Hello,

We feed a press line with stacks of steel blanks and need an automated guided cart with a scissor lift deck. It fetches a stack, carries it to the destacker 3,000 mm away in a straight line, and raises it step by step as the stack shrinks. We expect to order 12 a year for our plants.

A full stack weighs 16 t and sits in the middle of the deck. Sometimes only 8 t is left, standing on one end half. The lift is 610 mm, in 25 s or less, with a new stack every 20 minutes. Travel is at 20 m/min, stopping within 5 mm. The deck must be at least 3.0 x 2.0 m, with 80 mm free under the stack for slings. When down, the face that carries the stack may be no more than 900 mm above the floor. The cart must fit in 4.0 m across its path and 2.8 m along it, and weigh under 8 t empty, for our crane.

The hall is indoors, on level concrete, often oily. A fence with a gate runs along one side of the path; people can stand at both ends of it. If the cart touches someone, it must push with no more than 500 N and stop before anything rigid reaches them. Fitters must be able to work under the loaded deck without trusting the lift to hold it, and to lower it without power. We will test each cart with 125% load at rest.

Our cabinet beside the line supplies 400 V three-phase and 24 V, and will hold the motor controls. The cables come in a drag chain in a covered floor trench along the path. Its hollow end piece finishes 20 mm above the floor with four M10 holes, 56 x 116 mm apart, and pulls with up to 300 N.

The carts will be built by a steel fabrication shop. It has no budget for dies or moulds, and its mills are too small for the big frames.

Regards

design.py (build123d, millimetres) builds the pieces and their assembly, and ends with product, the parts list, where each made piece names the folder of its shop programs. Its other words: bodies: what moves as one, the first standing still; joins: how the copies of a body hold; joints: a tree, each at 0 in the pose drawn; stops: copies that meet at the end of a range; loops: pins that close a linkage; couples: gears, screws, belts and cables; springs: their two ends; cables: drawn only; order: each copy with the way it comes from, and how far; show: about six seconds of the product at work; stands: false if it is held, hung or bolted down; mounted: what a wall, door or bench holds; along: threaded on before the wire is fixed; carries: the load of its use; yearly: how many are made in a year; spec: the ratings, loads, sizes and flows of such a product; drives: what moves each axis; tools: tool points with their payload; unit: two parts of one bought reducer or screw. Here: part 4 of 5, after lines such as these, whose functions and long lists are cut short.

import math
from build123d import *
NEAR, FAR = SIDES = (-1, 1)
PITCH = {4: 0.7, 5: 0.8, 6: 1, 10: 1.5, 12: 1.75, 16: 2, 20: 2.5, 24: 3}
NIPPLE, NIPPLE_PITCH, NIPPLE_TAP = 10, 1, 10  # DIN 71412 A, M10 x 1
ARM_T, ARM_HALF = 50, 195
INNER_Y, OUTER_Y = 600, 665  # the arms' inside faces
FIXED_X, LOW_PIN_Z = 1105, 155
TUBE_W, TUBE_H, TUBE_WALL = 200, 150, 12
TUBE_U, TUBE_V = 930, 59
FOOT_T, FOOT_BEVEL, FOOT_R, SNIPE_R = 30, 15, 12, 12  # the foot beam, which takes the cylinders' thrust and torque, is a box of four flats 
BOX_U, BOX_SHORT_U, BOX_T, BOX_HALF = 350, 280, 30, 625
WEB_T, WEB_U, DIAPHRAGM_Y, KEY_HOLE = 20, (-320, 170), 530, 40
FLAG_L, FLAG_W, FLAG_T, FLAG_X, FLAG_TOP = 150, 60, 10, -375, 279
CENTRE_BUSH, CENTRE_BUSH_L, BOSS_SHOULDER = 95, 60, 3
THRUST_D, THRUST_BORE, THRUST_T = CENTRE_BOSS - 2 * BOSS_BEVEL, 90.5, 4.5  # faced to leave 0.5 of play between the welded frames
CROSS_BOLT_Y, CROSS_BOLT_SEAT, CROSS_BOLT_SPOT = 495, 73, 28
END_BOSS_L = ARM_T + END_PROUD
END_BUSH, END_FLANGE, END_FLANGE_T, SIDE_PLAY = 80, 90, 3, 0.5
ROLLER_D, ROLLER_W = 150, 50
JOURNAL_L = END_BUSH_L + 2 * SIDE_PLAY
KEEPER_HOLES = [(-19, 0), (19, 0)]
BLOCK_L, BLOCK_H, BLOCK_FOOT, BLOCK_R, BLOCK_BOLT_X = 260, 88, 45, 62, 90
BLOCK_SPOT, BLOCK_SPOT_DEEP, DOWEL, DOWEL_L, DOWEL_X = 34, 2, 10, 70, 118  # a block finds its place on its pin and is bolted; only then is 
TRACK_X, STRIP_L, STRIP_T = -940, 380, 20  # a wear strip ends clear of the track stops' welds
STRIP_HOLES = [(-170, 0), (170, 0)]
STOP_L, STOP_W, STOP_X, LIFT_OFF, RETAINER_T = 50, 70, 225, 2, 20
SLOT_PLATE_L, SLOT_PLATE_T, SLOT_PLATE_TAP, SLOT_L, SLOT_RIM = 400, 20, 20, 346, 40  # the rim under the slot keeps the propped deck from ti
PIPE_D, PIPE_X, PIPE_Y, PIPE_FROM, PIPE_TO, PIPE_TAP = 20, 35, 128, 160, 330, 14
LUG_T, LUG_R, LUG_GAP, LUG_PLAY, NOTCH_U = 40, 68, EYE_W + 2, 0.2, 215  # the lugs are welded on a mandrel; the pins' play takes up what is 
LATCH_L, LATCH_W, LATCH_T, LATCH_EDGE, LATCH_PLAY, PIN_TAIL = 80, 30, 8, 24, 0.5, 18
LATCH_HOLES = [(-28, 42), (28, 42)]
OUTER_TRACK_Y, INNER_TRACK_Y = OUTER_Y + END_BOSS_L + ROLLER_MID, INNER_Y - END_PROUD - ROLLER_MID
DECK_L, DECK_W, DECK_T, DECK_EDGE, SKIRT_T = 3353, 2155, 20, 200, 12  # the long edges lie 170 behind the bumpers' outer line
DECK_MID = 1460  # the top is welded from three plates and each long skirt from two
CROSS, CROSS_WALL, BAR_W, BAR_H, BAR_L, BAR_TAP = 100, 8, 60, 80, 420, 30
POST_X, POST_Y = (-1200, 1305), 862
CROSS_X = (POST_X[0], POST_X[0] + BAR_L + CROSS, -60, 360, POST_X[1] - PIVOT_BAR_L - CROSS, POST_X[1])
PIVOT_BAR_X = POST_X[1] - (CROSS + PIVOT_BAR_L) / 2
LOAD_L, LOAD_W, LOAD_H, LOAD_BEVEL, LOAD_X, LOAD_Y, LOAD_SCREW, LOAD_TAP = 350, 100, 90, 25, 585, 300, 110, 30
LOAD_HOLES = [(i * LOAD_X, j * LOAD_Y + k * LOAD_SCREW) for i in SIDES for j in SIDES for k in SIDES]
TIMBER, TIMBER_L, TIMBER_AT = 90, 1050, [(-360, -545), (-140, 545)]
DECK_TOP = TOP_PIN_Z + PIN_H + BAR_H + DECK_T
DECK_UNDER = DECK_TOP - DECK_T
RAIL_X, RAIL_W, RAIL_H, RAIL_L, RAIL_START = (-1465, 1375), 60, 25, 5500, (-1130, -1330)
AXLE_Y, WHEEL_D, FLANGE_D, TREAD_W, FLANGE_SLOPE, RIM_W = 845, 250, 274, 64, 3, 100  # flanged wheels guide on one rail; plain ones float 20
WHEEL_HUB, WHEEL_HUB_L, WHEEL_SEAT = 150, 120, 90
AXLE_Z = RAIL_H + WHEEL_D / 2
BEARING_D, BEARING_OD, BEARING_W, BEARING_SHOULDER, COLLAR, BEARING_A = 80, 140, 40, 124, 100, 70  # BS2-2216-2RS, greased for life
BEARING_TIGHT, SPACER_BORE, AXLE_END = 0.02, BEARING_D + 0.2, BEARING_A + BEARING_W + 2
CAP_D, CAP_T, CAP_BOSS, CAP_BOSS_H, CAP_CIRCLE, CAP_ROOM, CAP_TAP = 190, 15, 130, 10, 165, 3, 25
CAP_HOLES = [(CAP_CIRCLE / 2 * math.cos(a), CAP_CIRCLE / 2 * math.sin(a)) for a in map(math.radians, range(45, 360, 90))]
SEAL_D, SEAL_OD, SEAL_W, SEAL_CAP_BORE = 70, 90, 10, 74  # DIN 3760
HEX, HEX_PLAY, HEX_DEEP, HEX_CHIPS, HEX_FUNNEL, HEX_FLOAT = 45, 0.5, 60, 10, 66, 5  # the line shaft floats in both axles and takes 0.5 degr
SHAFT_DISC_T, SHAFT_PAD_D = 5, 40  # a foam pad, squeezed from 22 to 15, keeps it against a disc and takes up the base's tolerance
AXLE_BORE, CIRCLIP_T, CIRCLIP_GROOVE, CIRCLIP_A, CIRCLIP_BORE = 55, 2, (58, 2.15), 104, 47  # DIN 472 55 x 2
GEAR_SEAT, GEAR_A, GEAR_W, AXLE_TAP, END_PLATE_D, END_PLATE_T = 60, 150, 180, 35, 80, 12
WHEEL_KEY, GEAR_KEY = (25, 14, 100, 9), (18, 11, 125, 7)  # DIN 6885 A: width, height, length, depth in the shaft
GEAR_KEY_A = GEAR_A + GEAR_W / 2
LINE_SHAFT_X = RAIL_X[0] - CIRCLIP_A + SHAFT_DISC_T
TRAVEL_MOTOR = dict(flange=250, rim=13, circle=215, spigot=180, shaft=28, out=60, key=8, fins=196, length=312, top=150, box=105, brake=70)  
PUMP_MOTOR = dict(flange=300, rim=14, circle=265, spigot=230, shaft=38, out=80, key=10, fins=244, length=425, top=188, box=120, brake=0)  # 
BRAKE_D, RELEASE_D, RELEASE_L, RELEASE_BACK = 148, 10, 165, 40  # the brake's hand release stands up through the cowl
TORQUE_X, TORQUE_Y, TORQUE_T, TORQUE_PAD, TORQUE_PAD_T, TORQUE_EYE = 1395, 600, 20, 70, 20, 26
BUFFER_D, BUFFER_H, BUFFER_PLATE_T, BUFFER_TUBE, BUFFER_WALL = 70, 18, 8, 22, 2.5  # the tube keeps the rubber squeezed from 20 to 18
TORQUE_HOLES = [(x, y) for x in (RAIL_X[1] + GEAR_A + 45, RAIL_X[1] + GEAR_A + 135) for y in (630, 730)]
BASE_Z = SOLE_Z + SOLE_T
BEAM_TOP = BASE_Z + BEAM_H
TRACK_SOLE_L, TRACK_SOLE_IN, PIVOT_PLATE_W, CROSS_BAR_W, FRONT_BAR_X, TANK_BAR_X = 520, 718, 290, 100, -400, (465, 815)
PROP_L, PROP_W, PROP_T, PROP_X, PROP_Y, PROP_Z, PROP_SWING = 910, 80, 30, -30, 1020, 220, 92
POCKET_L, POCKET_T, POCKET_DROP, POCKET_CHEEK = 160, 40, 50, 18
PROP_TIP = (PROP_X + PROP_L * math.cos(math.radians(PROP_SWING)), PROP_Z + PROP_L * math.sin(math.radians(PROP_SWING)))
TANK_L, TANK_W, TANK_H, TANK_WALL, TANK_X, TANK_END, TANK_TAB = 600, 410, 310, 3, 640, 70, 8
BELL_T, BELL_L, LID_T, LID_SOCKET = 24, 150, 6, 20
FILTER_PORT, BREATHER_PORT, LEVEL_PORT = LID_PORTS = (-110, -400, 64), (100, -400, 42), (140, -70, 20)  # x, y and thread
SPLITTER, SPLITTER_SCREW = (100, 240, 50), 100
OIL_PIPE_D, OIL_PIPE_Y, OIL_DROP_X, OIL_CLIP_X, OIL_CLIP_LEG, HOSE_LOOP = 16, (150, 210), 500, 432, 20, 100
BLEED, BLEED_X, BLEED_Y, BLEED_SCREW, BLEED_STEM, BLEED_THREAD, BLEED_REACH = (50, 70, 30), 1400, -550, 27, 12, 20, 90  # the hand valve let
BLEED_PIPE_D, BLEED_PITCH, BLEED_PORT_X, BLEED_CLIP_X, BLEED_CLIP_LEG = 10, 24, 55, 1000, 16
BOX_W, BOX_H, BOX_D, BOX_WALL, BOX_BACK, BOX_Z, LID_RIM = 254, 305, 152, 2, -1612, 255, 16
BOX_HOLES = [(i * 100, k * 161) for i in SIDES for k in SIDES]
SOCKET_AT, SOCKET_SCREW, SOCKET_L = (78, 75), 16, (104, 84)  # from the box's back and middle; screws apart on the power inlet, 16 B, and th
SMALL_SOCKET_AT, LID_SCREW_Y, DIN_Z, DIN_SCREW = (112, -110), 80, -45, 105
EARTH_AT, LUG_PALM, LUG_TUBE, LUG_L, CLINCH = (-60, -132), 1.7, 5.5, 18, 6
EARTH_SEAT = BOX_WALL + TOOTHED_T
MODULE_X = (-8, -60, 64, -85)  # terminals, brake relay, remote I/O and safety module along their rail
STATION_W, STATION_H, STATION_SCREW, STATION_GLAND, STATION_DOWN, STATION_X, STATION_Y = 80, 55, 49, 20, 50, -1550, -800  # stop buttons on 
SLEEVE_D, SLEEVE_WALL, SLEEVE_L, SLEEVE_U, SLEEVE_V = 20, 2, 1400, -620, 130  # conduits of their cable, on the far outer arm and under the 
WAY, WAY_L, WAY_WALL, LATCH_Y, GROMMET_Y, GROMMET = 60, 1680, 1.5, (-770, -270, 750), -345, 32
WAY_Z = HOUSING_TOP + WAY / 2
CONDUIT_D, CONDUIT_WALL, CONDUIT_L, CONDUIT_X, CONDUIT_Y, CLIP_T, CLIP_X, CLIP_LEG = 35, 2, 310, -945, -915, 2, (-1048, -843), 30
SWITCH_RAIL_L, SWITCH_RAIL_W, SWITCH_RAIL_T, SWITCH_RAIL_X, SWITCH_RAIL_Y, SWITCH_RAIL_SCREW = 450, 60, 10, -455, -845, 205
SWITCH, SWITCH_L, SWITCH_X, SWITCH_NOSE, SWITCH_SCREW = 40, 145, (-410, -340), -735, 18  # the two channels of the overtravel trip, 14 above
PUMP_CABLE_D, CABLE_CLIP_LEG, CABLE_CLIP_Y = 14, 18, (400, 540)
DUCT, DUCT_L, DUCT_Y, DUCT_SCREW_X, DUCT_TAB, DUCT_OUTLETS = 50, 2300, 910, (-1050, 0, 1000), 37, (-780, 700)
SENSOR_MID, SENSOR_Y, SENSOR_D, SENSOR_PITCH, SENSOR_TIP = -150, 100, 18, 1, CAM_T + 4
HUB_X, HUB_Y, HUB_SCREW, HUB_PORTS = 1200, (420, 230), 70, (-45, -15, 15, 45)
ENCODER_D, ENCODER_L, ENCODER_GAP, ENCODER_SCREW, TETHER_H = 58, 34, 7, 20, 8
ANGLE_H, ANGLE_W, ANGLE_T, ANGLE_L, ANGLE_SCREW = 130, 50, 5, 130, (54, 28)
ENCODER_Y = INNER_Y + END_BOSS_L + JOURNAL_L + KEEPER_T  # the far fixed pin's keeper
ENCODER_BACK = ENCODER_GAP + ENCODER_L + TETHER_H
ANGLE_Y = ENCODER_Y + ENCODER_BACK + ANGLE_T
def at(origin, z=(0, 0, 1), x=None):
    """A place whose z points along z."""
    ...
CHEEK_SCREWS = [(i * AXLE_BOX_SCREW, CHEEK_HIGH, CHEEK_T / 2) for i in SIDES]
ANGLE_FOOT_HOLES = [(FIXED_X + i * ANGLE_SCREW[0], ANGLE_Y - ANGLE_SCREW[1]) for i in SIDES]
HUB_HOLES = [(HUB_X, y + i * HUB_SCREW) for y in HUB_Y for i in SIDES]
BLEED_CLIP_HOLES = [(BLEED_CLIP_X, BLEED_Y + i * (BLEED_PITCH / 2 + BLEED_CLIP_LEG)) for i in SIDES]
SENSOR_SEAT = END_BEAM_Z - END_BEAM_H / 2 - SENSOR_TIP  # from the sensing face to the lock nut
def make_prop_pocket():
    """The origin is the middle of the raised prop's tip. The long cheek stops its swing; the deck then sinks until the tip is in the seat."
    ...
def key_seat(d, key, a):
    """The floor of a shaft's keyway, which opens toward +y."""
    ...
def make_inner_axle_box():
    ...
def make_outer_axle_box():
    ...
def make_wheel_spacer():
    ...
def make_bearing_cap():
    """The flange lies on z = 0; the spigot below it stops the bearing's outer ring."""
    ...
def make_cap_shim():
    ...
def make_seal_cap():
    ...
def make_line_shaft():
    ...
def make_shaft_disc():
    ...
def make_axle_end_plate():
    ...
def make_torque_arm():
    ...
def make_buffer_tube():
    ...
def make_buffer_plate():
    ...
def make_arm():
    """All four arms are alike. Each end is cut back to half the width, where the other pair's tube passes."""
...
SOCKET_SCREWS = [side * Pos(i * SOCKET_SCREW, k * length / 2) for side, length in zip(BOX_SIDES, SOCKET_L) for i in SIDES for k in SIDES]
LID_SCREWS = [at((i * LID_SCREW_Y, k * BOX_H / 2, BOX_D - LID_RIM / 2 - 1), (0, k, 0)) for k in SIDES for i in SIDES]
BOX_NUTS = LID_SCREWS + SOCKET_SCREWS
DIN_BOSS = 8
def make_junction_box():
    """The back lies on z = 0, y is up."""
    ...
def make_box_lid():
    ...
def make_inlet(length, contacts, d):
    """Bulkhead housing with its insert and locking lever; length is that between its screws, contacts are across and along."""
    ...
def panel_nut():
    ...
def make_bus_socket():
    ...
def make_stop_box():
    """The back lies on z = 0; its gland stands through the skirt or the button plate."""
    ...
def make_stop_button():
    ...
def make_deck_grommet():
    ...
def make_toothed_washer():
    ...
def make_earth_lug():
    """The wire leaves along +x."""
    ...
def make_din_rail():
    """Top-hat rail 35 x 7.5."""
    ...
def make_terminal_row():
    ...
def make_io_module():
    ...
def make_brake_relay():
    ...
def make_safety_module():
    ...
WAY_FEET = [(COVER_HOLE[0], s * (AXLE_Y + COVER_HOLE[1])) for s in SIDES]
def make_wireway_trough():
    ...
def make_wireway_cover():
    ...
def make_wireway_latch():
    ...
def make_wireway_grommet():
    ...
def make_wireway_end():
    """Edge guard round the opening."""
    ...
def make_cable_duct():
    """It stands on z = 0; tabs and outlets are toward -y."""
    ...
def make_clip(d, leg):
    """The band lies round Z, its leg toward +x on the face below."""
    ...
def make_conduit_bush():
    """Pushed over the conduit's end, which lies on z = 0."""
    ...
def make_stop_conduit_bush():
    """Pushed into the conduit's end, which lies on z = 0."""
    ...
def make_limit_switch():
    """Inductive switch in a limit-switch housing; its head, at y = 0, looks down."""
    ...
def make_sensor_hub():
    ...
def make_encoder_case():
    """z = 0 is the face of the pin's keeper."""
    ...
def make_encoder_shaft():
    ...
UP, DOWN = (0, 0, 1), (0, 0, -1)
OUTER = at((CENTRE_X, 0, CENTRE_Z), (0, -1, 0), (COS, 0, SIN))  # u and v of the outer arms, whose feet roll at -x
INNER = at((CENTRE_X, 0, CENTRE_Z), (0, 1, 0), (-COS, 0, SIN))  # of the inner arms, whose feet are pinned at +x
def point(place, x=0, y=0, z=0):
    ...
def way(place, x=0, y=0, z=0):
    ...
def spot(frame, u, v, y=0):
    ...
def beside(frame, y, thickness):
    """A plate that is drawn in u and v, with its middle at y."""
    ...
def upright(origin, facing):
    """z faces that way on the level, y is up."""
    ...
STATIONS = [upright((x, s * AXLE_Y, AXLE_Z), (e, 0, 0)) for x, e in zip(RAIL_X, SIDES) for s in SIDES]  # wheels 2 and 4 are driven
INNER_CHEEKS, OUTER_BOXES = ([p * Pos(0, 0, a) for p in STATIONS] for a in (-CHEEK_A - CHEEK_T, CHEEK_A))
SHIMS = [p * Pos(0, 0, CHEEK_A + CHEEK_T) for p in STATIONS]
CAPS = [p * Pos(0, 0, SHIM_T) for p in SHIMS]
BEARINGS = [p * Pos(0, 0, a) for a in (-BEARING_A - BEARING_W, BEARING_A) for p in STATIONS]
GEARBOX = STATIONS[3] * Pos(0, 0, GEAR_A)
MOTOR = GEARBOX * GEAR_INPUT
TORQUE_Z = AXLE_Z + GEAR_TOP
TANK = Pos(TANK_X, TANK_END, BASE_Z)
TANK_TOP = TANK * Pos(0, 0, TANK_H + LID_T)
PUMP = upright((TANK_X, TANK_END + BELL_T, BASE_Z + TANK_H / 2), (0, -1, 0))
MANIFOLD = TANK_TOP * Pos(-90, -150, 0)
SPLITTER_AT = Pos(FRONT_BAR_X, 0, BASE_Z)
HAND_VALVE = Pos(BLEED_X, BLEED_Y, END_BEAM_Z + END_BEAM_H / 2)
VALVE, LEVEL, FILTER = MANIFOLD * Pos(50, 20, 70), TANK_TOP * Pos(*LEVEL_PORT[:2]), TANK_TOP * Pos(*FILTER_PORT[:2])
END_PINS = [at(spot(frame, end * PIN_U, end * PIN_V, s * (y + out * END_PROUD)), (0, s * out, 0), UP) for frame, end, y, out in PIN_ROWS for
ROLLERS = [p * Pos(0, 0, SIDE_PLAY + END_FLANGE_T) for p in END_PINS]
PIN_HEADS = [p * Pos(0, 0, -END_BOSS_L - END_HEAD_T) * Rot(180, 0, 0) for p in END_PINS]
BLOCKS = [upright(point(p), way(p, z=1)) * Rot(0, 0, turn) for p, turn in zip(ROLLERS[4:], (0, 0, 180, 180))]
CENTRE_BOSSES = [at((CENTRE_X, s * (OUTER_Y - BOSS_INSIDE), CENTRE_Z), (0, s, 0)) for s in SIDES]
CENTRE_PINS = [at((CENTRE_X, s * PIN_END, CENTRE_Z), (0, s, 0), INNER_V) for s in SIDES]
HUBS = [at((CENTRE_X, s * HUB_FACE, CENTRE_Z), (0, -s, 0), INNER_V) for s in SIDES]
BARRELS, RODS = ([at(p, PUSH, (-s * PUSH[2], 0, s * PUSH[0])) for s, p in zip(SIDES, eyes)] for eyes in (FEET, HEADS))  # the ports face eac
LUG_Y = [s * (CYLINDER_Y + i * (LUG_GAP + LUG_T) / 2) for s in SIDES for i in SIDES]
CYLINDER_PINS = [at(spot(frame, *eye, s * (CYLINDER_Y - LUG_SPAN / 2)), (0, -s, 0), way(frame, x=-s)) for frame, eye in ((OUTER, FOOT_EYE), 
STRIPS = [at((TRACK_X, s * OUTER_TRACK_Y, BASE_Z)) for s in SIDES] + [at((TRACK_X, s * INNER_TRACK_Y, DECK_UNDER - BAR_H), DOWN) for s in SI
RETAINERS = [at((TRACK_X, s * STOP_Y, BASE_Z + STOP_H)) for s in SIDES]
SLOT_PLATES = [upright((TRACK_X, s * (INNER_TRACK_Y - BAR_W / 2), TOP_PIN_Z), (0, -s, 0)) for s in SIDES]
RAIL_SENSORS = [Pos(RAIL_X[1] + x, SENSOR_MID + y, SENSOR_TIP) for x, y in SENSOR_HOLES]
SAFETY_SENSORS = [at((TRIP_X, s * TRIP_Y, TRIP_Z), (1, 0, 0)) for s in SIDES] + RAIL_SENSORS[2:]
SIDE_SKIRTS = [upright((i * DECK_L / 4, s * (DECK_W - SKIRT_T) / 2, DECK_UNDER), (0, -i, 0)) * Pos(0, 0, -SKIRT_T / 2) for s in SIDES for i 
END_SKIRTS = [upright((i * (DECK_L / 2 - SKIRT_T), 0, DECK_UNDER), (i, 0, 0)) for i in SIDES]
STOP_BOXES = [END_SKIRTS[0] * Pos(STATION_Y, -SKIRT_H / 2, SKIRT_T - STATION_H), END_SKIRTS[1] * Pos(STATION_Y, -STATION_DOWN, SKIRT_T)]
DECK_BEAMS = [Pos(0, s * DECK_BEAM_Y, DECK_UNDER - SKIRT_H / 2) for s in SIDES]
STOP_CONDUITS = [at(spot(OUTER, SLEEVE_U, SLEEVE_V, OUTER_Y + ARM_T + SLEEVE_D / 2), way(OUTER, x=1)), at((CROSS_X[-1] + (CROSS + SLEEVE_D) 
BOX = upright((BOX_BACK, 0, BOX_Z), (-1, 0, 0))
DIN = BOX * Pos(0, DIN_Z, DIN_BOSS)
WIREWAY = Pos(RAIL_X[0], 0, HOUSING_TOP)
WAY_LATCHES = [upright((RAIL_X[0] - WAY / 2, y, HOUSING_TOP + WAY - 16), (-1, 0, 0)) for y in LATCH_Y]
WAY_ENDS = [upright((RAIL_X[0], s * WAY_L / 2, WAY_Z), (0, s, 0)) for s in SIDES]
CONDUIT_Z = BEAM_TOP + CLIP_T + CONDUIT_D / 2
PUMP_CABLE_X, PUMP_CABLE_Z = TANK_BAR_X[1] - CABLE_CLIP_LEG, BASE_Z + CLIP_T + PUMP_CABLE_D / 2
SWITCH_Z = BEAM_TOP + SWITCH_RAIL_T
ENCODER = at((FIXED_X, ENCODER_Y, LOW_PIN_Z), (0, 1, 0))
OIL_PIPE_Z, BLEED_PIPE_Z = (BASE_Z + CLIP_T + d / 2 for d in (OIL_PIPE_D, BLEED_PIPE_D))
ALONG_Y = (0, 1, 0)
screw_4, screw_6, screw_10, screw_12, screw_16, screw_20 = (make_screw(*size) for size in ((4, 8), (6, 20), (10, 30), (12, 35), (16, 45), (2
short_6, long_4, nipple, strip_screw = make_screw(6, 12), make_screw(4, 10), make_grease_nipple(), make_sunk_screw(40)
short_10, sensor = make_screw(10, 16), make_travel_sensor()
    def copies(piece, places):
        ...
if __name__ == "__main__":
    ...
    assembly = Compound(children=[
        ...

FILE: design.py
        *copies(make_key(WHEEL_KEY), [p * Location(key_seat(WHEEL_SEAT, WHEEL_KEY, 0)) for p in STATIONS]),  # Wheel key
        STATIONS[3] * Location(key_seat(GEAR_SEAT, GEAR_KEY, GEAR_KEY_A)) * make_key(GEAR_KEY),  # Gear key-1
        *copies(make_wheel_spacer(), [p * Pos(0, 0, -BEARING_A) for p in STATIONS]),  # Wheel spacer
        *copies(make_bearing_inner(), BEARINGS),  # Bearing inner ring
        *copies(make_bearing_outer(), BEARINGS),  # Bearing outer ring
        *copies(make_inner_axle_box(), INNER_CHEEKS),  # Inner axle box
        *copies(make_outer_axle_box(), OUTER_BOXES),  # Outer axle box
        *copies(make_sunk_screw(80), [p * at((x, y - 0.1, z), ALONG_Y) for p in INNER_CHEEKS + OUTER_BOXES for x, y, z in CHEEK_SCREWS]),  # Axle box screw
        *copies(make_cap_shim(), SHIMS),  # Cap shim
        *copies(make_bearing_cap(), CAPS[:3]),  # Bearing cap
        CAPS[3] * make_seal_cap(),  # Seal cap-1
        CAPS[3] * Pos(0, 0, CAP_T + CAP_BOSS_H - SEAL_W) * make_shaft_seal(),  # Shaft seal-1
        *copies(screw_12, [p * Pos(x, y, CAP_T) for p in CAPS for x, y in CAP_HOLES]),  # Cap screw
        at((LINE_SHAFT_X, AXLE_Y, AXLE_Z), (-1, 0, 0)) * make_line_shaft(),  # Line shaft-1
        STATIONS[3] * Pos(0, 0, HEX_DEEP + HEX_CHIPS - AXLE_END) * make_shaft_pad(),  # Shaft pad-1
        STATIONS[1] * Pos(0, 0, CIRCLIP_A - SHAFT_DISC_T) * make_shaft_disc(),  # Shaft disc-1
        STATIONS[1] * Pos(0, 0, CIRCLIP_A) * make_circlip(),  # Circlip-1

        GEARBOX * make_gearbox_case(),  # Gearbox case-1
        GEARBOX * make_gearbox_output(),  # Gearbox output-1
        MOTOR * make_gearbox_input(),  # Gearbox input-1
        GEARBOX * Pos(0, 0, GEAR_W) * make_axle_end_plate(),  # Axle end plate-1
        GEARBOX * Pos(0, 0, GEAR_W + END_PLATE_T) * make_screw(20, 45),  # Axle screw-1
        MOTOR * make_motor_stator(TRAVEL_MOTOR),  # Travel motor stator-1
        MOTOR * make_motor_rotor(TRAVEL_MOTOR),  # Travel motor rotor-1
        MOTOR * make_motor_cowl(TRAVEL_MOTOR),  # Travel motor cowl-1
        MOTOR * Pos(0, 0, motor_span(TRAVEL_MOTOR)[1]) * make_brake_coil(),  # Brake coil-1
        MOTOR * Pos(0, 0, motor_span(TRAVEL_MOTOR)[1]) * make_brake_disc(),  # Brake disc-1
        MOTOR * Pos(0, 0, motor_span(TRAVEL_MOTOR)[1] - RELEASE_BACK) * make_brake_release(),  # Brake release-1
        MOTOR * Pos(0, 0, -TRAVEL_MOTOR["length"] - TRAVEL_MOTOR["brake"]) * make_motor_encoder(),  # Motor encoder-1
        *copies(screw_12, [MOTOR * at((x, y, -TRAVEL_MOTOR["rim"]), DOWN) for x, y in motor_holes(TRAVEL_MOTOR)]),  # Motor screw
        Pos(TORQUE_X, TORQUE_Y, TORQUE_Z) * make_torque_arm(),  # Torque arm-1
        *copies(make_screw(12, 40), [Pos(x, y, TORQUE_Z + TORQUE_T) for x, y in TORQUE_HOLES]),  # Torque arm screw
        *copies(make_rubber_buffer(), [Pos(TORQUE_X, TORQUE_Y, z) for z in (TORQUE_Z - BUFFER_H, TORQUE_Z + TORQUE_T)]),  # Rubber buffer
        Pos(TORQUE_X, TORQUE_Y, TORQUE_Z - BUFFER_H) * make_buffer_tube(),  # Buffer tube-1
        Pos(TORQUE_X, TORQUE_Y, TORQUE_Z + TORQUE_T + BUFFER_H) * make_buffer_plate(),  # Buffer plate-1
        Pos(TORQUE_X, TORQUE_Y, TORQUE_Z + TORQUE_T + BUFFER_H + BUFFER_PLATE_T) * make_screw(16, 80),  # Buffer screw-1

        *copies(make_arm(), [beside(frame, s * (y + ARM_T / 2), ARM_T) for frame, y in ((OUTER, OUTER_Y), (INNER, INNER_Y)) for s in SIDES]),  # Arm
        *copies(make_end_boss(), [p * Pos(0, 0, -END_BOSS_L) for p in END_PINS]),  # End boss
        *copies(make_centre_boss(), CENTRE_BOSSES),  # Centre boss
        *copies(make_centre_hub(), HUBS),  # Centre hub
        *copies(make_foot_flange(), [at(spot(OUTER, -TUBE_U, i * (TUBE_H / 2 - FOOT_T) - TUBE_V), way(OUTER, y=i), ALONG_Y) for i in SIDES]),  # Foot flange
        *copies(make_foot_web(), [at(spot(OUTER, i * (TUBE_W / 2 - FOOT_T) - TUBE_U, -TUBE_V), way(OUTER, x=i), ALONG_Y) for i in SIDES]),  # Foot web
        at(spot(OUTER, TUBE_U, TUBE_V), way(OUTER, y=1), ALONG_Y) * make_outer_tube(),  # Outer tube-1
        at(spot(INNER, -TUBE_U, -TUBE_V), way(INNER, y=1), ALONG_Y) * make_inner_tube(),  # Inner tube-1
        at(spot(INNER, 0, ARM_HALF), way(INNER, y=1), way(INNER, x=1)) * make_box_top(),  # Box top-1

        at(spot(INNER, (BOX_SHORT_U - BOX_U) / 2, -ARM_HALF - BOX_T), way(INNER, y=1), way(INNER, x=1)) * make_box_bottom(),  # Box bottom-1
        *copies(make_box_web(), [at(spot(INNER, u - WEB_T / 2, 0), way(INNER, x=1), way(INNER, y=1)) for u in WEB_U]),  # Box web
        *copies(make_box_diaphragm(), [beside(INNER, s * DIAPHRAGM_Y, WEB_T) for s in SIDES]),  # Box diaphragm
        *copies(make_foot_lug(), [beside(OUTER, y, LUG_T) for y in LUG_Y]),  # Foot lug
        *copies(make_head_lug(), [beside(INNER, y, LUG_T) for y in LUG_Y]),  # Head lug
        Pos(FLAG_X, -OUTER_Y - ARM_T - FLAG_W / 2, FLAG_TOP - FLAG_T) * make_switch_flag(),  # Switch flag-1
        *copies(make_stop_conduit(), STOP_CONDUITS),  # Stop conduit
        *copies(make_stop_conduit_bush(), [p * end for p in STOP_CONDUITS for end in (at((0, 0, 0), DOWN), Pos(0, 0, SLEEVE_L))]),  # Stop conduit bush
        *copies(make_centre_bush(), [p * Pos(0, 0, BOSS_SHOULDER) for p in CENTRE_BOSSES]),  # Centre bush
        *copies(make_thrust_washer(), [p * Pos(0, 0, -THRUST_T) for p in HUBS]),  # Thrust washer
        *copies(make_centre_pin(), CENTRE_PINS),  # Centre pin
        *copies(make_screw(16, 140), [p * at((CROSS_BOLT_SEAT, 0, CROSS_BOLT_Z), (1, 0, 0)) for p in HUBS]),  # Cross bolt
        *copies(nipple, [p * Pos(0, 0, -NIPPLE_SEAT) for p in CENTRE_PINS]),  # Centre nipple
        *copies(make_end_pin(), [p * Pos(0, 0, -END_BOSS_L) for p in END_PINS]),  # End pin
        *copies(make_pin_sleeve(), END_PINS),  # Pin sleeve
        *copies(make_end_bush(), [p * Pos(0, 0, SIDE_PLAY) for p in END_PINS]),  # End bush
        *copies(make_pin_keeper(), [p * Pos(0, 0, JOURNAL_L) for p in END_PINS]),  # Pin keeper
        *copies(make_screw(10, 130), [p * Pos(x, y) for p in PIN_HEADS for x, y in KEEPER_HOLES]),  # Keeper screw
        *copies(nipple, PIN_HEADS),  # Pin nipple
        *copies(make_roller(), ROLLERS[:4]),  # Roller
        *copies(make_pivot_block(), BLOCKS),  # Pivot block
        *copies(screw_20, [p * at((i * BLOCK_BOLT_X, BLOCK_FOOT - BLOCK_H, ROLLER_W / 2), ALONG_Y) for p in BLOCKS for i in SIDES]),  # Block screw
        *copies(make_block_dowel(), [p * at((i * DOWEL_X, BLOCK_FOOT + BLOCK_SPOT_DEEP - BLOCK_H - DOWEL_L, ROLLER_W / 2), ALONG_Y) for p in BLOCKS for i in SIDES]),  # Block dowel
        *copies(make_wear_strip(), STRIPS),  # Wear strip
        *copies(strip_screw, [p * Pos(x, y, STRIP_T - 0.1) for p in STRIPS for x, y in STRIP_HOLES]),  # Strip screw
        *copies(make_retaining_bar(), RETAINERS),  # Retaining bar
        *copies(screw_16, [p * Pos(x, y, RETAINER_T) for p in RETAINERS for x, y in RETAINER_HOLES]),  # Bar screw
        *copies(make_retaining_plate(), SLOT_PLATES),  # Retaining plate
        *copies(screw_12, [p * Pos(x, y, SLOT_PLATE_T) for p in SLOT_PLATES for x, y in SLOT_PLATE_HOLES]),  # Plate screw

        *copies(make_cylinder_barrel(), BARRELS),  # Cylinder barrel
        *copies(make_cylinder_rod(), RODS),  # Cylinder rod
        *copies(make_cylinder_pipe(), [p * port for p in BARRELS for port in PIPE_PORTS]),  # Cylinder pipe
        *copies(make_cylinder_pin(), CYLINDER_PINS),  # Cylinder pin
        *copies(make_latch_plate(), [p * Pos(0, LATCH_MID, 0) for p in CYLINDER_PINS]),  # Latch plate
        *copies(screw_10, [p * Pos(x, y, LATCH_T) for p in CYLINDER_PINS for x, y in LATCH_HOLES]),  # Latch screw
        TANK * make_oil_tank(),  # Oil tank-1
        TANK * Pos(0, 0, TANK_H) * make_tank_lid(),  # Tank lid-1
        PUMP * make_motor_stator(PUMP_MOTOR),  # Pump motor stator-1
        PUMP * make_motor_rotor(PUMP_MOTOR),  # Pump motor rotor-1
        PUMP * make_motor_cowl(PUMP_MOTOR),  # Pump motor cowl-1
        *copies(screw_12, [PUMP * at((x, y, -PUMP_MOTOR["rim"]), DOWN) for x, y in motor_holes(PUMP_MOTOR)]),  # Pump motor screw
        PUMP * make_bell_housing(),  # Bell housing-1
        PUMP * make_pump_coupling(),  # Pump coupling-1
        PUMP * make_gear_pump(),  # Gear pump-1
        MANIFOLD * make_valve_manifold(),  # Valve manifold-1
        VALVE * make_lowering_valve(),  # Lowering valve-1
        FILTER * make_return_filter(),  # Return filter-1
        TANK_TOP * Pos(*BREATHER_PORT[:2]) * make_tank_breather(),  # Tank breather-1
        LEVEL * make_level_switch(),  # Level switch-1
        *copies(screw_12, [TANK * Pos(x, y, TANK_TAB) for x, y in TANK_FEET]),  # Tank screw
        SPLITTER_AT * make_oil_splitter(),  # Oil splitter-1
        *copies(make_screw(12, 70), [SPLITTER_AT * Pos(0, i * SPLITTER_SCREW, SPLITTER[2]) for i in SIDES]),  # Splitter screw
        *copies(make_clip(OIL_PIPE_D, OIL_CLIP_LEG), [upright((OIL_CLIP_X, y, OIL_PIPE_Z), (1, 0, 0)) for y in OIL_PIPE_Y]),  # Pipe clip
        *copies(short_6, [Pos(OIL_CLIP_X, y + OIL_CLIP_LEG, BASE_Z + 2 * CLIP_T) for y in OIL_PIPE_Y]),  # Pipe clip screw
        HAND_VALVE * make_hand_valve(),  # Hand valve-1
        HAND_VALVE * HAND_SPINDLE * make_hand_valve_knob(),  # Hand valve knob-1
        *copies(make_screw(6, 40), [HAND_VALVE * p for p in HAND_SCREWS]),  # Hand valve screw
        *copies(make_clip(BLEED_PIPE_D, BLEED_CLIP_LEG), [upright((BLEED_CLIP_X, BLEED_Y + i * BLEED_PITCH / 2, BLEED_PIPE_Z), (i, 0, 0)) for i in SIDES]),  # Bleed clip
        *copies(short_6, [Pos(x, y, BASE_Z + 2 * CLIP_T) for x, y in BLEED_CLIP_HOLES]),  # Bleed clip screw

        Pos(0, 0, DECK_UNDER) * make_deck_middle(),  # Deck middle-1
        *copies(make_deck_end(), [at((i * (DECK_MID + DECK_END) / 2, 0, DECK_UNDER), UP, (i, 0, 0)) for i in SIDES]),  # Deck end
        *copies(make_side_skirt(), SIDE_SKIRTS),  # Side skirt
        END_SKIRTS[0] * make_end_skirt(),  # End skirt-1
        END_SKIRTS[1] * make_button_end_skirt(),  # Button end skirt-1
        STOP_BOXES[0] * Pos(0, 0, -SKIRT_T) * make_button_plate(),  # Button plate-1
        *copies(make_deck_beam(), DECK_BEAMS),  # Deck beam
        *copies(make_prop_pocket(), [upright((PROP_TIP[0], s * PROP_Y + POCKET_T / 2, PROP_TIP[1]), (0, -1, 0)) for s in SIDES]),  # Prop pocket
        *copies(make_cross_beam(), [at((x, 0, DECK_UNDER - CROSS / 2), UP, ALONG_Y) for x in CROSS_X]),  # Cross beam
        *copies(make_track_bar(), [at((TRACK_X, s * INNER_TRACK_Y, DECK_UNDER), DOWN, (s, 0, 0)) for s in SIDES]),  # Track bar
        *copies(make_pivot_bar(), [at((PIVOT_BAR_X, s * OUTER_TRACK_Y, DECK_UNDER), DOWN) for s in SIDES]),  # Pivot bar
        *copies(make_rest_pad(), [at((x, s * POST_Y, DECK_UNDER - CROSS), DOWN) for x in POST_X for s in SIDES]),  # Rest pad
        *copies(make_load_block(), [upright((i * LOAD_X - LOAD_W / 2, s * LOAD_Y, DECK_TOP), (1, 0, 0)) for i in SIDES for s in SIDES]),  # Load block
        *copies(screw_16, [at((x, y, DECK_UNDER), DOWN) for x, y in LOAD_HOLES]),  # Load block screw
        *copies(make_dunnage(), [Pos(x, y, DECK_TOP) for x, y in TIMBER_AT]),  # Dunnage

        BOX * make_junction_box(),  # Junction box-1
        BOX * make_box_lid(),  # Box lid-1
        *copies(short_6, [BOX * Pos(x, y, BOX_WALL) for x, y in BOX_HOLES]),  # Box screw
        *copies(screw_4, [BOX * p * Pos(0, 0, BOX_WALL) for p in LID_SCREWS]),  # Lid screw
        BOX * BOX_SIDES[0] * make_inlet(SOCKET_L[0], (2, 3), 6),  # Power inlet-1
        BOX * BOX_SIDES[1] * make_inlet(SOCKET_L[1], (6, 7), 2.5),  # Control inlet-1
        *copies(long_4, [BOX * p * Pos(0, 0, 4) for p in SOCKET_SCREWS]),  # Socket screw
        BOX * BUS_SOCKET * make_bus_socket(),  # Bus socket-1
        BOX * BUS_SOCKET * Pos(0, 0, -BOX_WALL - 5) * panel_nut(),  # Panel nut-1
        *copies(make_stop_box(), STOP_BOXES),  # Stop box
        *copies(make_stop_button(), [p * Pos(0, 0, STATION_H) for p in STOP_BOXES]),  # Stop button
        *copies(short_6, [p * Pos(i * STATION_SCREW, 0, 3) for p in STOP_BOXES for i in SIDES]),  # Stop box screw
        *copies(make_deck_grommet(), [DECK_BEAMS[1] * at(p, (0, s, 0)) for p, s in DECK_BEAM_HOLES]),  # Deck grommet
        BOX * Pos(*EARTH_AT, BOX_WALL) * make_toothed_washer(),  # Toothed washer-1
        BOX * Pos(*EARTH_AT, EARTH_SEAT) * make_earth_lug(),  # Earth lug-1
        BOX * Pos(*EARTH_AT, EARTH_SEAT + LUG_PALM) * short_6,  # Earth screw-1
        DIN * make_din_rail(),  # DIN rail-1
        *copies(screw_4, [DIN * Pos(i * DIN_SCREW, 0, 1) for i in SIDES]),  # Rail screw
        DIN * Pos(MODULE_X[0], 0, 0) * make_terminal_row(),  # Terminal row-1
        DIN * Pos(MODULE_X[1], 0, 0) * make_brake_relay(),  # Brake relay-1
        DIN * Pos(MODULE_X[2], 0, 0) * make_io_module(),  # IO module-1
        DIN * Pos(MODULE_X[3], 0, 0) * make_safety_module(),  # Safety module-1
        WIREWAY * make_wireway_trough(),  # Wireway trough-1
        WIREWAY * make_wireway_cover(),  # Wireway cover-1
        WAY_LATCHES[0] * make_wireway_latch(),  # Near latch-1
        WAY_LATCHES[1] * make_wireway_latch(),  # Middle latch-1
        WAY_LATCHES[2] * make_wireway_latch(),  # Far latch-1
        at((RAIL_X[0] - WAY / 2, GROMMET_Y, WAY_Z - 4), (-1, 0, 0)) * make_wireway_grommet(),  # Wireway grommet-1
        WAY_ENDS[0] * make_wireway_end(),  # Near edge guard-1
        WAY_ENDS[1] * make_wireway_end(),  # Far edge guard-1
        *copies(short_6, [WIREWAY * Pos(x, y, 3) for x, y in WAY_FEET]),  # Wireway screw
        Pos(0, DUCT_Y, BEAM_TOP) * make_cable_duct(),  # Cable duct-1
        *copies(short_6, [Pos(x, DUCT_Y - DUCT_TAB, BEAM_TOP + 2) for x in DUCT_SCREW_X]),  # Duct screw
        at((CONDUIT_X - CONDUIT_L / 2, CONDUIT_Y, CONDUIT_Z), (1, 0, 0)) * make_conduit(),  # Conduit-1
        *copies(make_conduit_bush(), [at((CONDUIT_X + i * CONDUIT_L / 2, CONDUIT_Y, CONDUIT_Z), (i, 0, 0)) for i in SIDES]),  # Conduit bush
        *copies(make_clip(CONDUIT_D, CLIP_LEG), [upright((x, CONDUIT_Y, CONDUIT_Z), (1, 0, 0)) for x in CLIP_X]),  # Conduit clip
        *copies(short_6, [Pos(x, CONDUIT_Y + CLIP_LEG, BEAM_TOP + 2 * CLIP_T) for x in CLIP_X]),  # Clip screw
        *copies(make_clip(PUMP_CABLE_D, CABLE_CLIP_LEG), [upright((PUMP_CABLE_X, y, PUMP_CABLE_Z), (0, -1, 0)) for y in CABLE_CLIP_Y]),  # Cable clip
        *copies(short_6, [Pos(TANK_BAR_X[1], y, BASE_Z + 2 * CLIP_T) for y in CABLE_CLIP_Y]),  # Cable clip screw
        Pos(SWITCH_RAIL_X, SWITCH_RAIL_Y, BEAM_TOP) * make_switch_rail(),  # Switch rail-1
        *copies(screw_6, [Pos(SWITCH_RAIL_X + x, SWITCH_RAIL_Y, SWITCH_Z) for x, _ in SWITCH_RAIL_HOLES]),  # Switch rail screw
        *copies(make_limit_switch(), [Pos(x, SWITCH_NOSE, SWITCH_Z) for x in SWITCH_X]),  # Limit switch
        *copies(make_screw(5, 40), [Pos(SWITCH_RAIL_X + x, SWITCH_RAIL_Y + y, SWITCH_Z + SWITCH - 8) for x, y in SWITCH_HOLES]),  # Switch screw
        *copies(sensor, RAIL_SENSORS[:2]),  # Travel sensor
        *copies(sensor, SAFETY_SENSORS),  # Safety sensor
        *copies(make_sensor_hub(), [Pos(HUB_X, y, BASE_Z) for y in HUB_Y]),  # Sensor hub
        *copies(screw_6, [Pos(x, y, BASE_Z + 10) for x, y in HUB_HOLES]),  # Hub screw
        ENCODER * make_encoder_case(),  # Encoder case-1
        ENCODER * make_encoder_shaft(),  # Encoder shaft-1
        at((FIXED_X, ANGLE_Y, BASE_Z), UP, (-1, 0, 0)) * make_encoder_bracket(),  # Encoder bracket-1
        *copies(long_4, [ENCODER * Pos(i * ENCODER_SCREW, 0, ANGLE_Y - ENCODER_Y) for i in SIDES]),  # Encoder screw
        *copies(screw_6, [Pos(x, y, BASE_Z + ANGLE_T) for x, y in ANGLE_FOOT_HOLES]),  # Bracket screw
    ])


# ---------------------------------------------------------------- the product


def n(piece, *numbers):
    return [f"{piece}-{k}" for k in numbers or (1,)]


def upto(piece, count):
    return n(piece, *range(1, count + 1))


def made(material, finish, *names, **words):
    return {name: {"folder": name.lower().replace(" ", "_"), "material": material, "finish": finish, **words} for name in names}


def standard(size, *names):
    return {name: {"bought": size} for name in names}


def unit(bought, *parts):
    """The pieces of one bought unit: (name, material, finish, grams), then any threads."""
    return {name: {"bought": bought, "material": material, "finish": finish, "grams": grams, **({"threads": threads} if threads else {})} for name, material, finish, grams, *threads in parts}


def thread(male, d, pitch, place, depth):
    """From the place, depth against its z."""
    return {"male": male, "d": d, "pitch": pitch, "from": point(place), "to": point(place, z=-depth)}


def joined(kind, *pairs):
    """Pairs of lists, copy by copy; a list of one meets each copy of the other."""
    return [[a, b, kind] for one, other in pairs for a, b in zip(one * (len(other) if len(one) == 1 else 1), other * (len(one) if len(other) == 1 else 1))]


def put(copies, side=None, travel=100):
    return {"put": copies, **({"from": side, "travel": travel} if side else {})}


def led(copies, *moves):
    """Moves are (way, length), from the place outward."""
    return {"put": copies, "path": [tuple(length * v for v in side) for side, length in moves]}


def group(name, *steps):
    return {"group": name, "steps": list(steps)}


def route(body, radius, *corners):
    """A cable's way from corner to corner, bent to the radius."""
    points = [Vector(p) for p in corners]
    ways = [(b - a).normalized() for a, b in zip(points, points[1:])]
    marks = [(points[0], ways[0])]
    for p, before, after in zip(points[1:], ways, ways[1:]):
        back = radius * math.tan(math.radians(before.get_angle(after)) / 2)
        marks += [(p - before * back, before), (p + after * back, after)]
    return [[body, tuple(p), tuple(d)] for p, d in (*marks, (points[-1], ways[-1]))]


def cable(d, finish, *corners):
    return {"d": d, "finish": finish, "through": route("base", 3.2 * d, *corners)}


ORANGE, S355, S235 = "#e08a30 paint", "structural steel S355", "mild steel S235"
BLACK, DARK, GREY, BLUE = "#1c1c1e paint", "#2b2a29 paint", "#8f98a3 paint", "#1446a8 paint"
X, Y, BACK_X, BACK_Y = (1, 0, 0), (0, 1, 0), (-1, 0, 0), (0, -1, 0)
AXLES = ["Idler axle-1", "Drive axle-1", "Idler axle-2", "Gear axle-1"]
WHEELS = upto("Plain wheel", 2) + upto("Wheel", 2)
CAP_NAMES = upto("Bearing cap", 3) + n("Seal cap")
CARRIED = upto("Roller", 4) + upto("Pivot block", 4)  # by end pins 1 to 8
PIN_ARMS = n("Arm", 1, 2, 3, 4, 3, 4, 1, 2)
SIDE_BEAMS, NAMED_SIDES = ["Near beam-1", "Far beam-1"], ((1, "near"), (2, "far"))
SIDE_SKIRT_NAMES, END_SKIRT_NAMES = upto("Side skirt", 4), ["End skirt-1", "Button end skirt-1"]
BUMPER_HALVES, RIGHT_HALVES = ["Left bumper-1", "Long bumper-1"], ["Long right bumper-1", "Right bumper-1"]  # of the near and the far bumper
FOOT_BEAM = upto("Foot flange", 2) + upto("Foot web", 2)
BRAKE_MOTOR = "IEC 100L B5 brake motor, 3 kW, 1430 rpm, 400 V 6.6 A, with PTC thermal protector, 40 N m spring-applied brake 24 V with hand release, and 1024-line encoder"
POWER_UNIT = "hydraulic power unit 9.2 kW, 27 l/min, relief at 15.5 MPa, 70 l, 24 V 1.2 A"  # check, relief and lowering valve sit in its manifold
POWER_PARTS = [
    ("Oil tank", "mild steel", BLACK, 21000), ("Tank lid", "mild steel", BLACK, 11500, *[thread(False, d, 2, Pos(x, y, LID_T), LID_SOCKET) for x, y, d in LID_PORTS]),
    ("Bell housing", "aluminium", "aluminium", 3200, *[thread(False, 12, PITCH[12], at((x, y, 0), DOWN), BELL_T) for x, y in motor_holes(PUMP_MOTOR)]),
    ("Pump coupling", "steel", "steel", 2600), ("Gear pump", "aluminium", "aluminium", 4800), ("Valve manifold", "steel", "blackened steel", 12500),
    ("Lowering valve", "steel", "black plastic", 450),
]
WIREWAY_PARTS = [
    ("Wireway trough", "mild steel", GREY, 3500), ("Wireway cover", "mild steel", GREY, 1750), ("Wireway grommet", "rubber", "black rubber", 6),
    *[(f"{where} latch", "steel", "dark grey paint", 25) for where in ("Near", "Middle", "Far")], *[(f"{where} edge guard", "PVC", "black plastic", 17) for where in ("Near", "Far")],
]
WIREWAY_COPIES = [f"{part[0]}-1" for part in WIREWAY_PARTS]
MOTOR_COPIES = ["Travel motor stator-1", "Travel motor rotor-1", "Travel motor cowl-1", "Brake coil-1", "Brake disc-1", "Brake release-1", "Motor encoder-1"]
LID_FITTINGS = ["Return filter-1", "Tank breather-1", "Level switch-1"]
PUMP_MOTOR_COPIES = ["Pump motor stator-1", "Pump motor rotor-1", "Pump motor cowl-1"]
MODULES = ["Safety module-1", "Brake relay-1", "Terminal row-1", "IO module-1"]
FOAM_COPIES, HAND_VALVE_COPIES = ["Drive bumper plate-1", "Drive bumper-1"], ["Hand valve-1", "Hand valve knob-1"]

PIECES = {
    **made("steel C45", DARK, "Rail"),
    **made(S355, ORANGE, "Near beam", "Far beam", "End beam", "Inner cheek", "Outer cheek", "Housing wall", "Housing cover", "Track sole", "Track stop", "Pivot plate", "Pivot pad", "Tank bar", "Front bar"),
    **made(S355, ORANGE, "Beam plate", "Guide tube", "Stop dog", "Inner axle box", "Outer axle box", "Beam lug", "Sensor guard", "Prop clevis", "Prop rest", "Prop pocket", "Bumper link"),

    **made(S355, ORANGE, "Front post", "Rear post", "Post cap", "Box plate", "Box strut", "Cable neck", "Torque pad", "Sensor plate", "Maintenance prop", "Bearing cap", "Seal cap", "Torque arm"),
    **made(S235, ORANGE, "Left bumper", "Long bumper", "Right bumper", "Long right bumper", "Bumper bracket", "Spring seat", "Guard rail", "Guard brace", "Guard strut", "Guard pad", "Stop conduit"),
    **made(S235, ORANGE, "Bumper lug", "Trip finger", "Trip pad", "Cap shim"),
    **made(S235, BLACK, "Drive guard", "Tow pad", "Tow tube", "Chain anchor"),
    **made("spring steel", "zinc steel", "Bumper spring"),
    **made(S355, ORANGE, "Arm", "End boss", "Centre boss", "Centre hub", "Foot flange", "Foot web", "Outer tube", "Inner tube", "Box top", "Box bottom", "Box web", "Box diaphragm", "Foot lug", "Head lug", "Switch flag"),
    **made(S355, ORANGE, "Pin keeper", "Pivot block", "Retaining bar", "Retaining plate", "Latch plate"),
    **made(S355, ORANGE, "Deck middle", "Deck end", "Side skirt", "Button plate", "End skirt", "Button end skirt", "Deck beam", "Cross beam", "Track bar", "Pivot bar", "Rest pad"),
    **made(S355, DARK, "Rail tie", "End stop", "Limit strip", "Rail cam", "Load block"),
    **made(S235, "zinc steel", "Conduit", "Switch rail", "Encoder bracket", "Axle end plate", "Shaft disc", "Wheel spacer", "Buffer tube", "Buffer plate"),
    **made("steel C45", "steel", "Idler axle", "Drive axle", "Gear axle", "Line shaft"),
    **made("alloy steel 42CrMo4", "steel", "Wheel", "Plain wheel", "Roller", "Pin sleeve", "Cylinder pin", "Prop pin"),
    **made("alloy steel 42CrMo4", ORANGE, "Centre pin", "End pin"),
    **made("phosphor bronze", "bronze", "Thrust washer", "End bush"),
    **made("wear steel 450 HB", "steel", "Wear strip"),
    "Dunnage": {"bought": "sawn oak timber 90 x 90 x 1050", "material": "oak", "finish": "oak", "grams": 6000, "prop": True},
    **standard("ISO4762 M4x8", "Lid screw", "Rail screw"),
    **standard("ISO4762 M4x10", "Socket screw", "Encoder screw"),
    **standard("ISO4762 M5x40", "Switch screw"),
    **standard("ISO4762 M6x12", "Box screw", "Wireway screw", "Duct screw", "Clip screw", "Cable clip screw", "Pipe clip screw", "Stop box screw", "Earth screw", "Bleed clip screw", "Drive bumper screw"),
    **standard("ISO4762 M6x20", "Switch rail screw", "Hub screw", "Bracket screw"),
    **standard("ISO4762 M6x40", "Hand valve screw"),
    **standard("ISO4762 M10x16", "Drive guard screw"),
    **standard("ISO4762 M10x20", "Tow screw"),
    **standard("ISO4762 M10x30", "Latch screw", "Pad screw"),
    **standard("ISO4762 M10x130", "Keeper screw"),
    **standard("ISO4762 M12x35", "Cap screw", "Motor screw", "Pump motor screw", "Plate screw", "Tank screw"),
    **standard("ISO4762 M12x40", "Torque arm screw"),
    **standard("ISO4762 M12x70", "Splitter screw"),
    **standard("ISO4762 M16x45", "Bar screw", "Load block screw"),
    **standard("ISO4762 M16x80", "Buffer screw"),
    **standard("ISO4762 M16x140", "Cross bolt"),
    **standard("ISO4762 M20x45", "Axle screw"),
    **standard("ISO4762 M20x80", "Block screw"),
    **standard("ISO10642 M12x40", "Strip screw"),
    **standard("ISO10642 M12x80", "Axle box screw"),
    **standard("ISO4017 M10x25", "Rest screw"),
    **standard("ISO4035 M10", "Rest nut"),
    **unit("slotted spring dowel 10 x 70, ISO 8752", ("Block dowel", "spring steel", "steel", 27)),
    **unit("shoulder screw 25 x 65, M20, ISO 7379, 12.9", ("Link screw", "steel", "blackened steel", 435, thread(True, 20, PITCH[20], Pos(), SHOULDER_THREAD))),
    **unit("flanged composite bush 25 x 28 x 21.5, flange 35", ("Link bush", "steel", "steel", 25)),
    **unit("bimetal bush 90 x 95 x 60, bronze on steel with grease pockets, 140 MPa", ("Centre bush", "steel", "bronze", 345)),
    **unit("bore circlip DIN 472 55 x 2, groove 58 x 2.15", ("Circlip", "spring steel", "blackened steel", 12)),
    **unit("self-adhesive cellular polyurethane pad 40 x 22", ("Shaft pad", "polyurethane foam", "#c9a23a rubber", 7)),
    **unit("cellular polyurethane buffer 730 x 80 x 33, 500 kg/m3", ("End buffer", "polyurethane foam", "#c9a23a rubber", 965)),
    **unit("pressure-sensitive safety bumper 350 x 240 x 190 on its plate, trips within 25 and gives 210 more, 2 NC, 24 V, M12 plug",
           ("Drive bumper", "polyurethane foam", "black rubber", 1100), ("Drive bumper plate", "aluminium", BLACK, 760)),
    **unit("cone-head grease nipple, M10 x 1", *[(name, "steel", "zinc steel", 6, thread(True, NIPPLE, NIPPLE_PITCH, Pos(), 5.5)) for name in ("Centre nipple", "Pin nipple")]),
    **unit("parallel key DIN6885 A 25 x 14 x 100, steel C45", ("Wheel key", "steel C45", "steel", 260)),
    **unit("parallel key DIN6885 A 18 x 11 x 125, steel C45", ("Gear key", "steel C45", "steel", 188)),
    **unit("sealed spherical roller bearing BS2-2216-2RS, 80 x 140 x 40", ("Bearing inner ring", "bearing steel 100Cr6", "steel", 1400), ("Bearing outer ring", "bearing steel 100Cr6", "steel", 1000)),
    **unit("rotary shaft seal 70 x 90 x 10, type A, nbr", ("Shaft seal", "rubber NBR", "black rubber", 45)),
    **unit("rubber buffer 70 x 22.5 x 20 for a torque arm", ("Rubber buffer", "rubber NR", "black rubber", 78)),
    **unit("helical-bevel gearbox 56:1, 1550 N m, 2600 N m in an emergency stop, hollow shaft 60, for IEC 100 B5",
           ("Gearbox case", "cast iron", "#33373c paint", 48000, *[thread(False, 12, PITCH[12], at(p, Y), CAP_TAP) for p in GEAR_TOP_HOLES], *[thread(False, 12, PITCH[12], GEAR_INPUT * at((x, y, 0), DOWN), 28) for x, y in motor_holes(TRAVEL_MOTOR)]),
           ("Gearbox output", "steel", "steel", 14000), ("Gearbox input", "steel", "steel", 2000)),
    **unit(BRAKE_MOTOR, ("Travel motor stator", "aluminium", "#33373c paint", 15500), ("Travel motor rotor", "steel", "steel", 5000), ("Travel motor cowl", "mild steel", BLACK, 900),
           ("Brake coil", "mild steel", "zinc steel", 4900), ("Brake disc", "aluminium", "black plastic", 420), ("Brake release", "steel", "blackened steel", 270), ("Motor encoder", "aluminium", "aluminium", 300)),
    **unit("hydraulic cylinder 160/70 x 250, eyes with self-lubricating bushes for 60 mm pins, 180 bar, with hose-burst valve",
           ("Cylinder barrel", "steel", BLACK, 48000, *[thread(False, PIPE_D, 1.5, port, PIPE_TAP + 2) for port in PIPE_PORTS]), ("Cylinder rod", "steel, hard chromed", "chrome", 27000)),
    **unit("hydraulic standpipe 20 x 4, M20 x 1.5 stud, 250 bar", ("Cylinder pipe", "steel", "zinc steel", 380, thread(True, PIPE_D, 1.5, Pos(), PIPE_TAP))),
    **unit(POWER_UNIT, *POWER_PARTS),
    **unit("tank-top return filter, 60 l/min, 10 um", ("Return filter", "aluminium", BLACK, 1300, thread(True, FILTER_PORT[2], 2, Pos(), LID_SOCKET))),
    **unit("filler and breather cap M42 x 2", ("Tank breather", "PA6", "black plastic", 200, thread(True, BREATHER_PORT[2], 2, Pos(), LID_SOCKET))),
    **unit("oil level and temperature switch, 24 V, M12 plug", ("Level switch", "PA6", "black plastic", 110, thread(True, LEVEL_PORT[2], 2, Pos(), LID_SOCKET))),
    **unit("three-phase pump motor IEC 132M B5, 9.2 kW, 1450 rpm, 400 V 18 A, with PTC thermal protector", ("Pump motor stator", "aluminium", "#33373c paint", 38000), ("Pump motor rotor", "steel", "steel", 13000), ("Pump motor cowl", "mild steel", BLACK, 1400)),
    **unit("hydraulic distributor block, 2 x 3 ports G 1/2, 250 bar", ("Oil splitter", "steel", "blackened steel", 8800)),
    **unit("hydraulic needle valve G 1/4 with long spindle, 350 bar", ("Hand valve", "steel", "blackened steel", 820, thread(False, BLEED_STEM, 1, HAND_SPINDLE, BLEED[0] / 2)),
           ("Hand valve knob", "steel", "red plastic", 130, thread(True, BLEED_STEM, 1, Pos(), BLEED_THREAD))),
    **unit("steel enclosure 305 x 254 x 152", ("Junction box", "mild steel", BLUE, 3900, *[thread(False, 4, PITCH[4], p, CLINCH) for p in BOX_NUTS], *[thread(False, 4, PITCH[4], Pos(i * DIN_SCREW, DIN_Z, DIN_BOSS), DIN_BOSS) for i in SIDES])),
    **unit("screw cover for steel enclosure 305 x 254", ("Box lid", "mild steel", BLUE, 1500)),
    **unit("power inlet 16 B, keyed, 6 pins + earth, 500 V 35 A, with lever", ("Power inlet", "aluminium", "grey paint", 240)),
    **unit("control inlet 10 B, keyed, 42 pins + earth, 160 V 10 A, with lever", ("Control inlet", "aluminium", "grey paint", 190)),
    **unit("fieldbus panel socket M22, 5 poles", ("Bus socket", "brass", "chrome", 45, thread(True, 22, 1.5, Pos(), 16))),
    **unit("emergency stop station 80 x 80 with lugs and rear gland, 40 mm latching head, 2 NC, 24 V 3 A", ("Stop box", "aluminium", "yellow paint", 270), ("Stop button", "PA6", "red plastic", 60)),
    **unit("rubber grommet for a 25 mm hole", ("Deck grommet", "rubber", "black rubber", 6)),
    **unit("panel nut M22 x 1.5", ("Panel nut", "brass", "chrome", 12, thread(False, 22, 1.5, Pos(0, 0, 5), 5))),
    **unit("toothed lock washer DIN 6798 A 6.4, for an M6 screw", ("Toothed washer", "spring steel", "zinc steel", 0.3)),
    **unit("crimp lug 23 x 10 for a 6 mm2 earth wire and an M6 screw", ("Earth lug", "copper, tinned", "tin", 2.1)),
    **unit("DIN rail 35 x 7.5, 230 long", ("DIN rail", "steel", "zinc steel", 75)),
    **unit("clip-on terminal blocks, 12 double-deck, 4 mm2, 500 V 32 A, with earth blocks", ("Terminal row", "PA6", "grey plastic", 130)),
    **unit("clip-on brake relay 24 V, 6 A", ("Brake relay", "PA6", "black plastic", 90)),
    **unit("clip-on remote I/O module 24 V, 8 inputs, 4 outputs of 2 A, SSI input", ("IO module", "PC", "light grey plastic", 320)),
    **unit("clip-on programmable safety module 24 V, 8 two-channel inputs, 5 two-channel outputs of 2 A", ("Safety module", "PC", "yellow plastic", 190)),
    **unit("lay-in wireway 60 x 60 x 1680, with cover, latches and end guards", *WIREWAY_PARTS),
    **unit("steel cable trunking 50 x 50 x 2300", ("Cable duct", "mild steel", ORANGE, 3500)),
    **unit("push-in cable bush for 80 x 30 tube", ("Tow tube bush", "rubber", "black rubber", 11)),
    **unit("push-on end bush for 35 mm conduit", ("Conduit bush", "rubber", "black rubber", 8)),
    **unit("push-in end bush for 20 mm conduit", ("Stop conduit bush", "rubber", "black rubber", 2)),
    **unit("one-hole pipe clip for 35 mm conduit", ("Conduit clip", "steel", "zinc steel", 20)),
    **unit("one-hole steel clip for 14 mm cable", ("Cable clip", "steel", "zinc steel", 13)),
    **unit("one-hole steel clip for 16 mm pipe", ("Pipe clip", "steel", "zinc steel", 15)),
    **unit("one-hole steel clip for 10 mm pipe", ("Bleed clip", "steel", "zinc steel", 11)),
    **unit("inductive limit switch 40 x 40, shielded, for mounting side by side, teach-in up to 20 mm, 24 V, M12 plug", ("Limit switch", "PBT", "#2c7f78 plastic", 240)),
    **unit("inductive sensor M18 x 1, 8 mm range, 24 V, M12 plug, with lock nut", ("Travel sensor", "brass", "chrome", 90, thread(True, SENSOR_D, SENSOR_PITCH, Pos(0, 0, SENSOR_SEAT), SENSOR_SEAT))),
    **unit("fail-safe inductive sensor M18 x 1, 8 mm range, two safe outputs, 24 V, M12 plug, with lock nut", ("Safety sensor", "brass", "chrome", 90, thread(True, SENSOR_D, SENSOR_PITCH, Pos(0, 0, SENSOR_SEAT), SENSOR_SEAT))),
    **unit("sensor distribution box, 4 x M12, 24 V 4 A", ("Sensor hub", "PBT", "black plastic", 150)),
    **unit("absolute rotary encoder 58 mm, 17 bit, SSI, 24 V, with stator coupling", ("Encoder case", "aluminium", "aluminium", 260, *[thread(False, 4, PITCH[4], Pos(i * ENCODER_SCREW, 0, ENCODER_BACK), TETHER_H - 2) for i in SIDES]),
           ("Encoder shaft", "stainless steel", "steel", 45, thread(True, 10, PITCH[10], Pos(), 10))),
}


def pin_set(*numbers):
    """End pins with their bosses, sleeves, keepers, screws and nipples."""
    return [c for k in numbers for c in (f"End pin-{k}", f"End boss-{k}", f"Pin sleeve-{k}", f"Pin keeper-{k}", f"Pin nipple-{k}", *n("Keeper screw", 2 * k - 1, 2 * k))]


def wheel_set(k):
    return [WHEELS[k - 1], AXLES[k - 1], f"Wheel key-{k}", f"Wheel spacer-{k}", *n("Bearing inner ring", k, k + 4)]


BODIES = {
    "rails": upto("Rail", 2) + upto("Rail tie", 3) + upto("End stop", 2) + upto("End buffer", 2) + n("Limit strip") + upto("Rail cam", 2),
    "base": [
        *SIDE_BEAMS, "Pivot plate-1", "Front bar-1", "Guide tube-1", "Stop dog-1", "Box plate-1", "Chain anchor-1", "Cable neck-1", "Torque pad-1", "Sensor plate-1", "Drive guard-1", "Shaft seal-1", "Gearbox case-1",
        "Torque arm-1", "Buffer tube-1", "Buffer plate-1", "Buffer screw-1", "Travel motor stator-1", "Travel motor cowl-1", "Brake coil-1", "Motor encoder-1", "Oil splitter-1",
        "Junction box-1", "Box lid-1", "Power inlet-1", "Control inlet-1", "Bus socket-1", "Panel nut-1", "Toothed washer-1", "Earth lug-1", "Earth screw-1", "DIN rail-1",
        "Cable duct-1", "Conduit-1", "Switch rail-1", "Encoder case-1", "Encoder bracket-1", *CAP_NAMES, *MODULES, *WIREWAY_COPIES, *[f"{p[0]}-1" for p in POWER_PARTS], *PUMP_MOTOR_COPIES, *LID_FITTINGS, *n("End bush", 5, 6),
        "Tow pad-1", "Tow tube-1", "Tow tube bush-1", "Brake release-1", *FOAM_COPIES, *HAND_VALVE_COPIES,
        *[c for piece in ("End beam", "Track sole", "Tank bar", "Front post", "Rear post", "Box strut", "Prop clevis", "Prop rest", "Prop pin", "Spring seat", "Bumper spring", "Guard rail", "Guard brace", "Guard strut",
                          "Rubber buffer", "Pivot block", "Wear strip", "Retaining bar", "Splitter screw", "Pipe clip", "Pipe clip screw", "Rail screw", "Wireway screw", "Conduit clip", "Conduit bush", "Clip screw",
                          "Switch rail screw", "Limit switch", "Cable clip", "Cable clip screw", "Travel sensor", "Sensor hub", "Encoder screw", "Bracket screw",
                          "Pivot pad", "Tow screw", "Hand valve screw", "Bleed clip", "Bleed clip screw") for c in upto(piece, 2)],
        *[c for piece in ("Beam plate", "Inner cheek", "Outer cheek", "Inner axle box", "Outer axle box", "Cap shim", "Housing cover", "Track stop", "Post cap", "Guard pad", "Drive guard screw", "Motor screw",
                          "Pump motor screw", "Torque arm screw", "Block screw", "Block dowel", "Strip screw", "Bar screw", "Tank screw", "Box screw", "Lid screw", "Switch screw", "Hub screw",
                          "Beam lug", "Rest screw", "Rest nut") for c in upto(piece, 4)],
        *upto("Duct screw", 3), *upto("Sensor guard", 3), *upto("Safety sensor", 3), *n("Link screw", 1, 3, 5, 7), *upto("Pad screw", 8), *upto("Socket screw", 8), *upto("Bearing outer ring", 8),
        *upto("Drive bumper screw", 3), *upto("Housing wall", 8), *upto("Cap screw", 16), *upto("Axle box screw", 16),
    ],
    "front idler": wheel_set(1),
    "rear idler": wheel_set(3),
    "drive axle": [*wheel_set(2), *wheel_set(4), "Line shaft-1", "Shaft pad-1", "Shaft disc-1", "Circlip-1", "Gear key-1", "Gearbox output-1", "Axle end plate-1", "Axle screw-1"],
    "motor rotor": ["Travel motor rotor-1", "Brake disc-1", "Gearbox input-1"],
    "inner arms": [*n("Arm", 3, 4), "Inner tube-1", "Box top-1", "Box bottom-1", *upto("Head lug", 4), *pin_set(3, 4, 5, 6),
                   *[c for piece in ("Box web", "Box diaphragm", "Centre hub", "Thrust washer", "Centre pin", "Cross bolt", "Centre nipple") for c in upto(piece, 2)],
                   *n("Cylinder pin", 3, 4), *n("Latch plate", 3, 4), *n("Latch screw", 5, 6, 7, 8), "Encoder shaft-1"],
    "outer arms": [*n("Arm", 1, 2), *FOOT_BEAM, "Outer tube-1", *upto("Foot lug", 4), "Switch flag-1", "Stop conduit-1", *upto("Stop conduit bush", 2), *upto("Centre boss", 2), *upto("Centre bush", 2), *pin_set(1, 2, 7, 8),
                   *upto("Cylinder pin", 2), *upto("Latch plate", 2), *upto("Latch screw", 4)],
    "deck": ["Deck middle-1", "Button plate-1", *upto("Deck end", 2), *SIDE_SKIRT_NAMES, *END_SKIRT_NAMES, *upto("Deck beam", 2), *upto("Cross beam", 6), *upto("Track bar", 2), *upto("Pivot bar", 2), *upto("Rest pad", 4),
             *upto("Load block", 4), *upto("Load block screw", 8), *upto("Dunnage", 2), *n("Pivot block", 3, 4), *n("End bush", 7, 8), *n("Block screw", 5, 6, 7, 8), *n("Wear strip", 3, 4), *n("Strip screw", 5, 6, 7, 8),
             *upto("Retaining plate", 2), *upto("Plate screw", 6), *n("Block dowel", 5, 6, 7, 8), *upto("Prop pocket", 2), "Stop conduit-2", *n("Stop conduit bush", 3, 4), *upto("Stop box", 2), *upto("Stop button", 2), *upto("Stop box screw", 4), *upto("Deck grommet", 3)],
    **{f"link {k}": n("Bumper link", k) + n("Link bush", *range(4 * k - 3, 4 * k + 1)) for k in (1, 2, 3, 4)},
    **{f"{side} bumper": [BUMPER_HALVES[k - 1], RIGHT_HALVES[k - 1], f"Spring seat-{k + 2}", f"Trip finger-{k}", f"Trip pad-{k}", *n("Bumper bracket", 2 * k - 1, 2 * k), *n("Bumper lug", 2 * k - 1, 2 * k),
                          *n("Link screw", 4 * k - 2, 4 * k)] for k, side in NAMED_SIDES},
    **{f"{side} prop": n("Maintenance prop", k) for k, side in NAMED_SIDES},
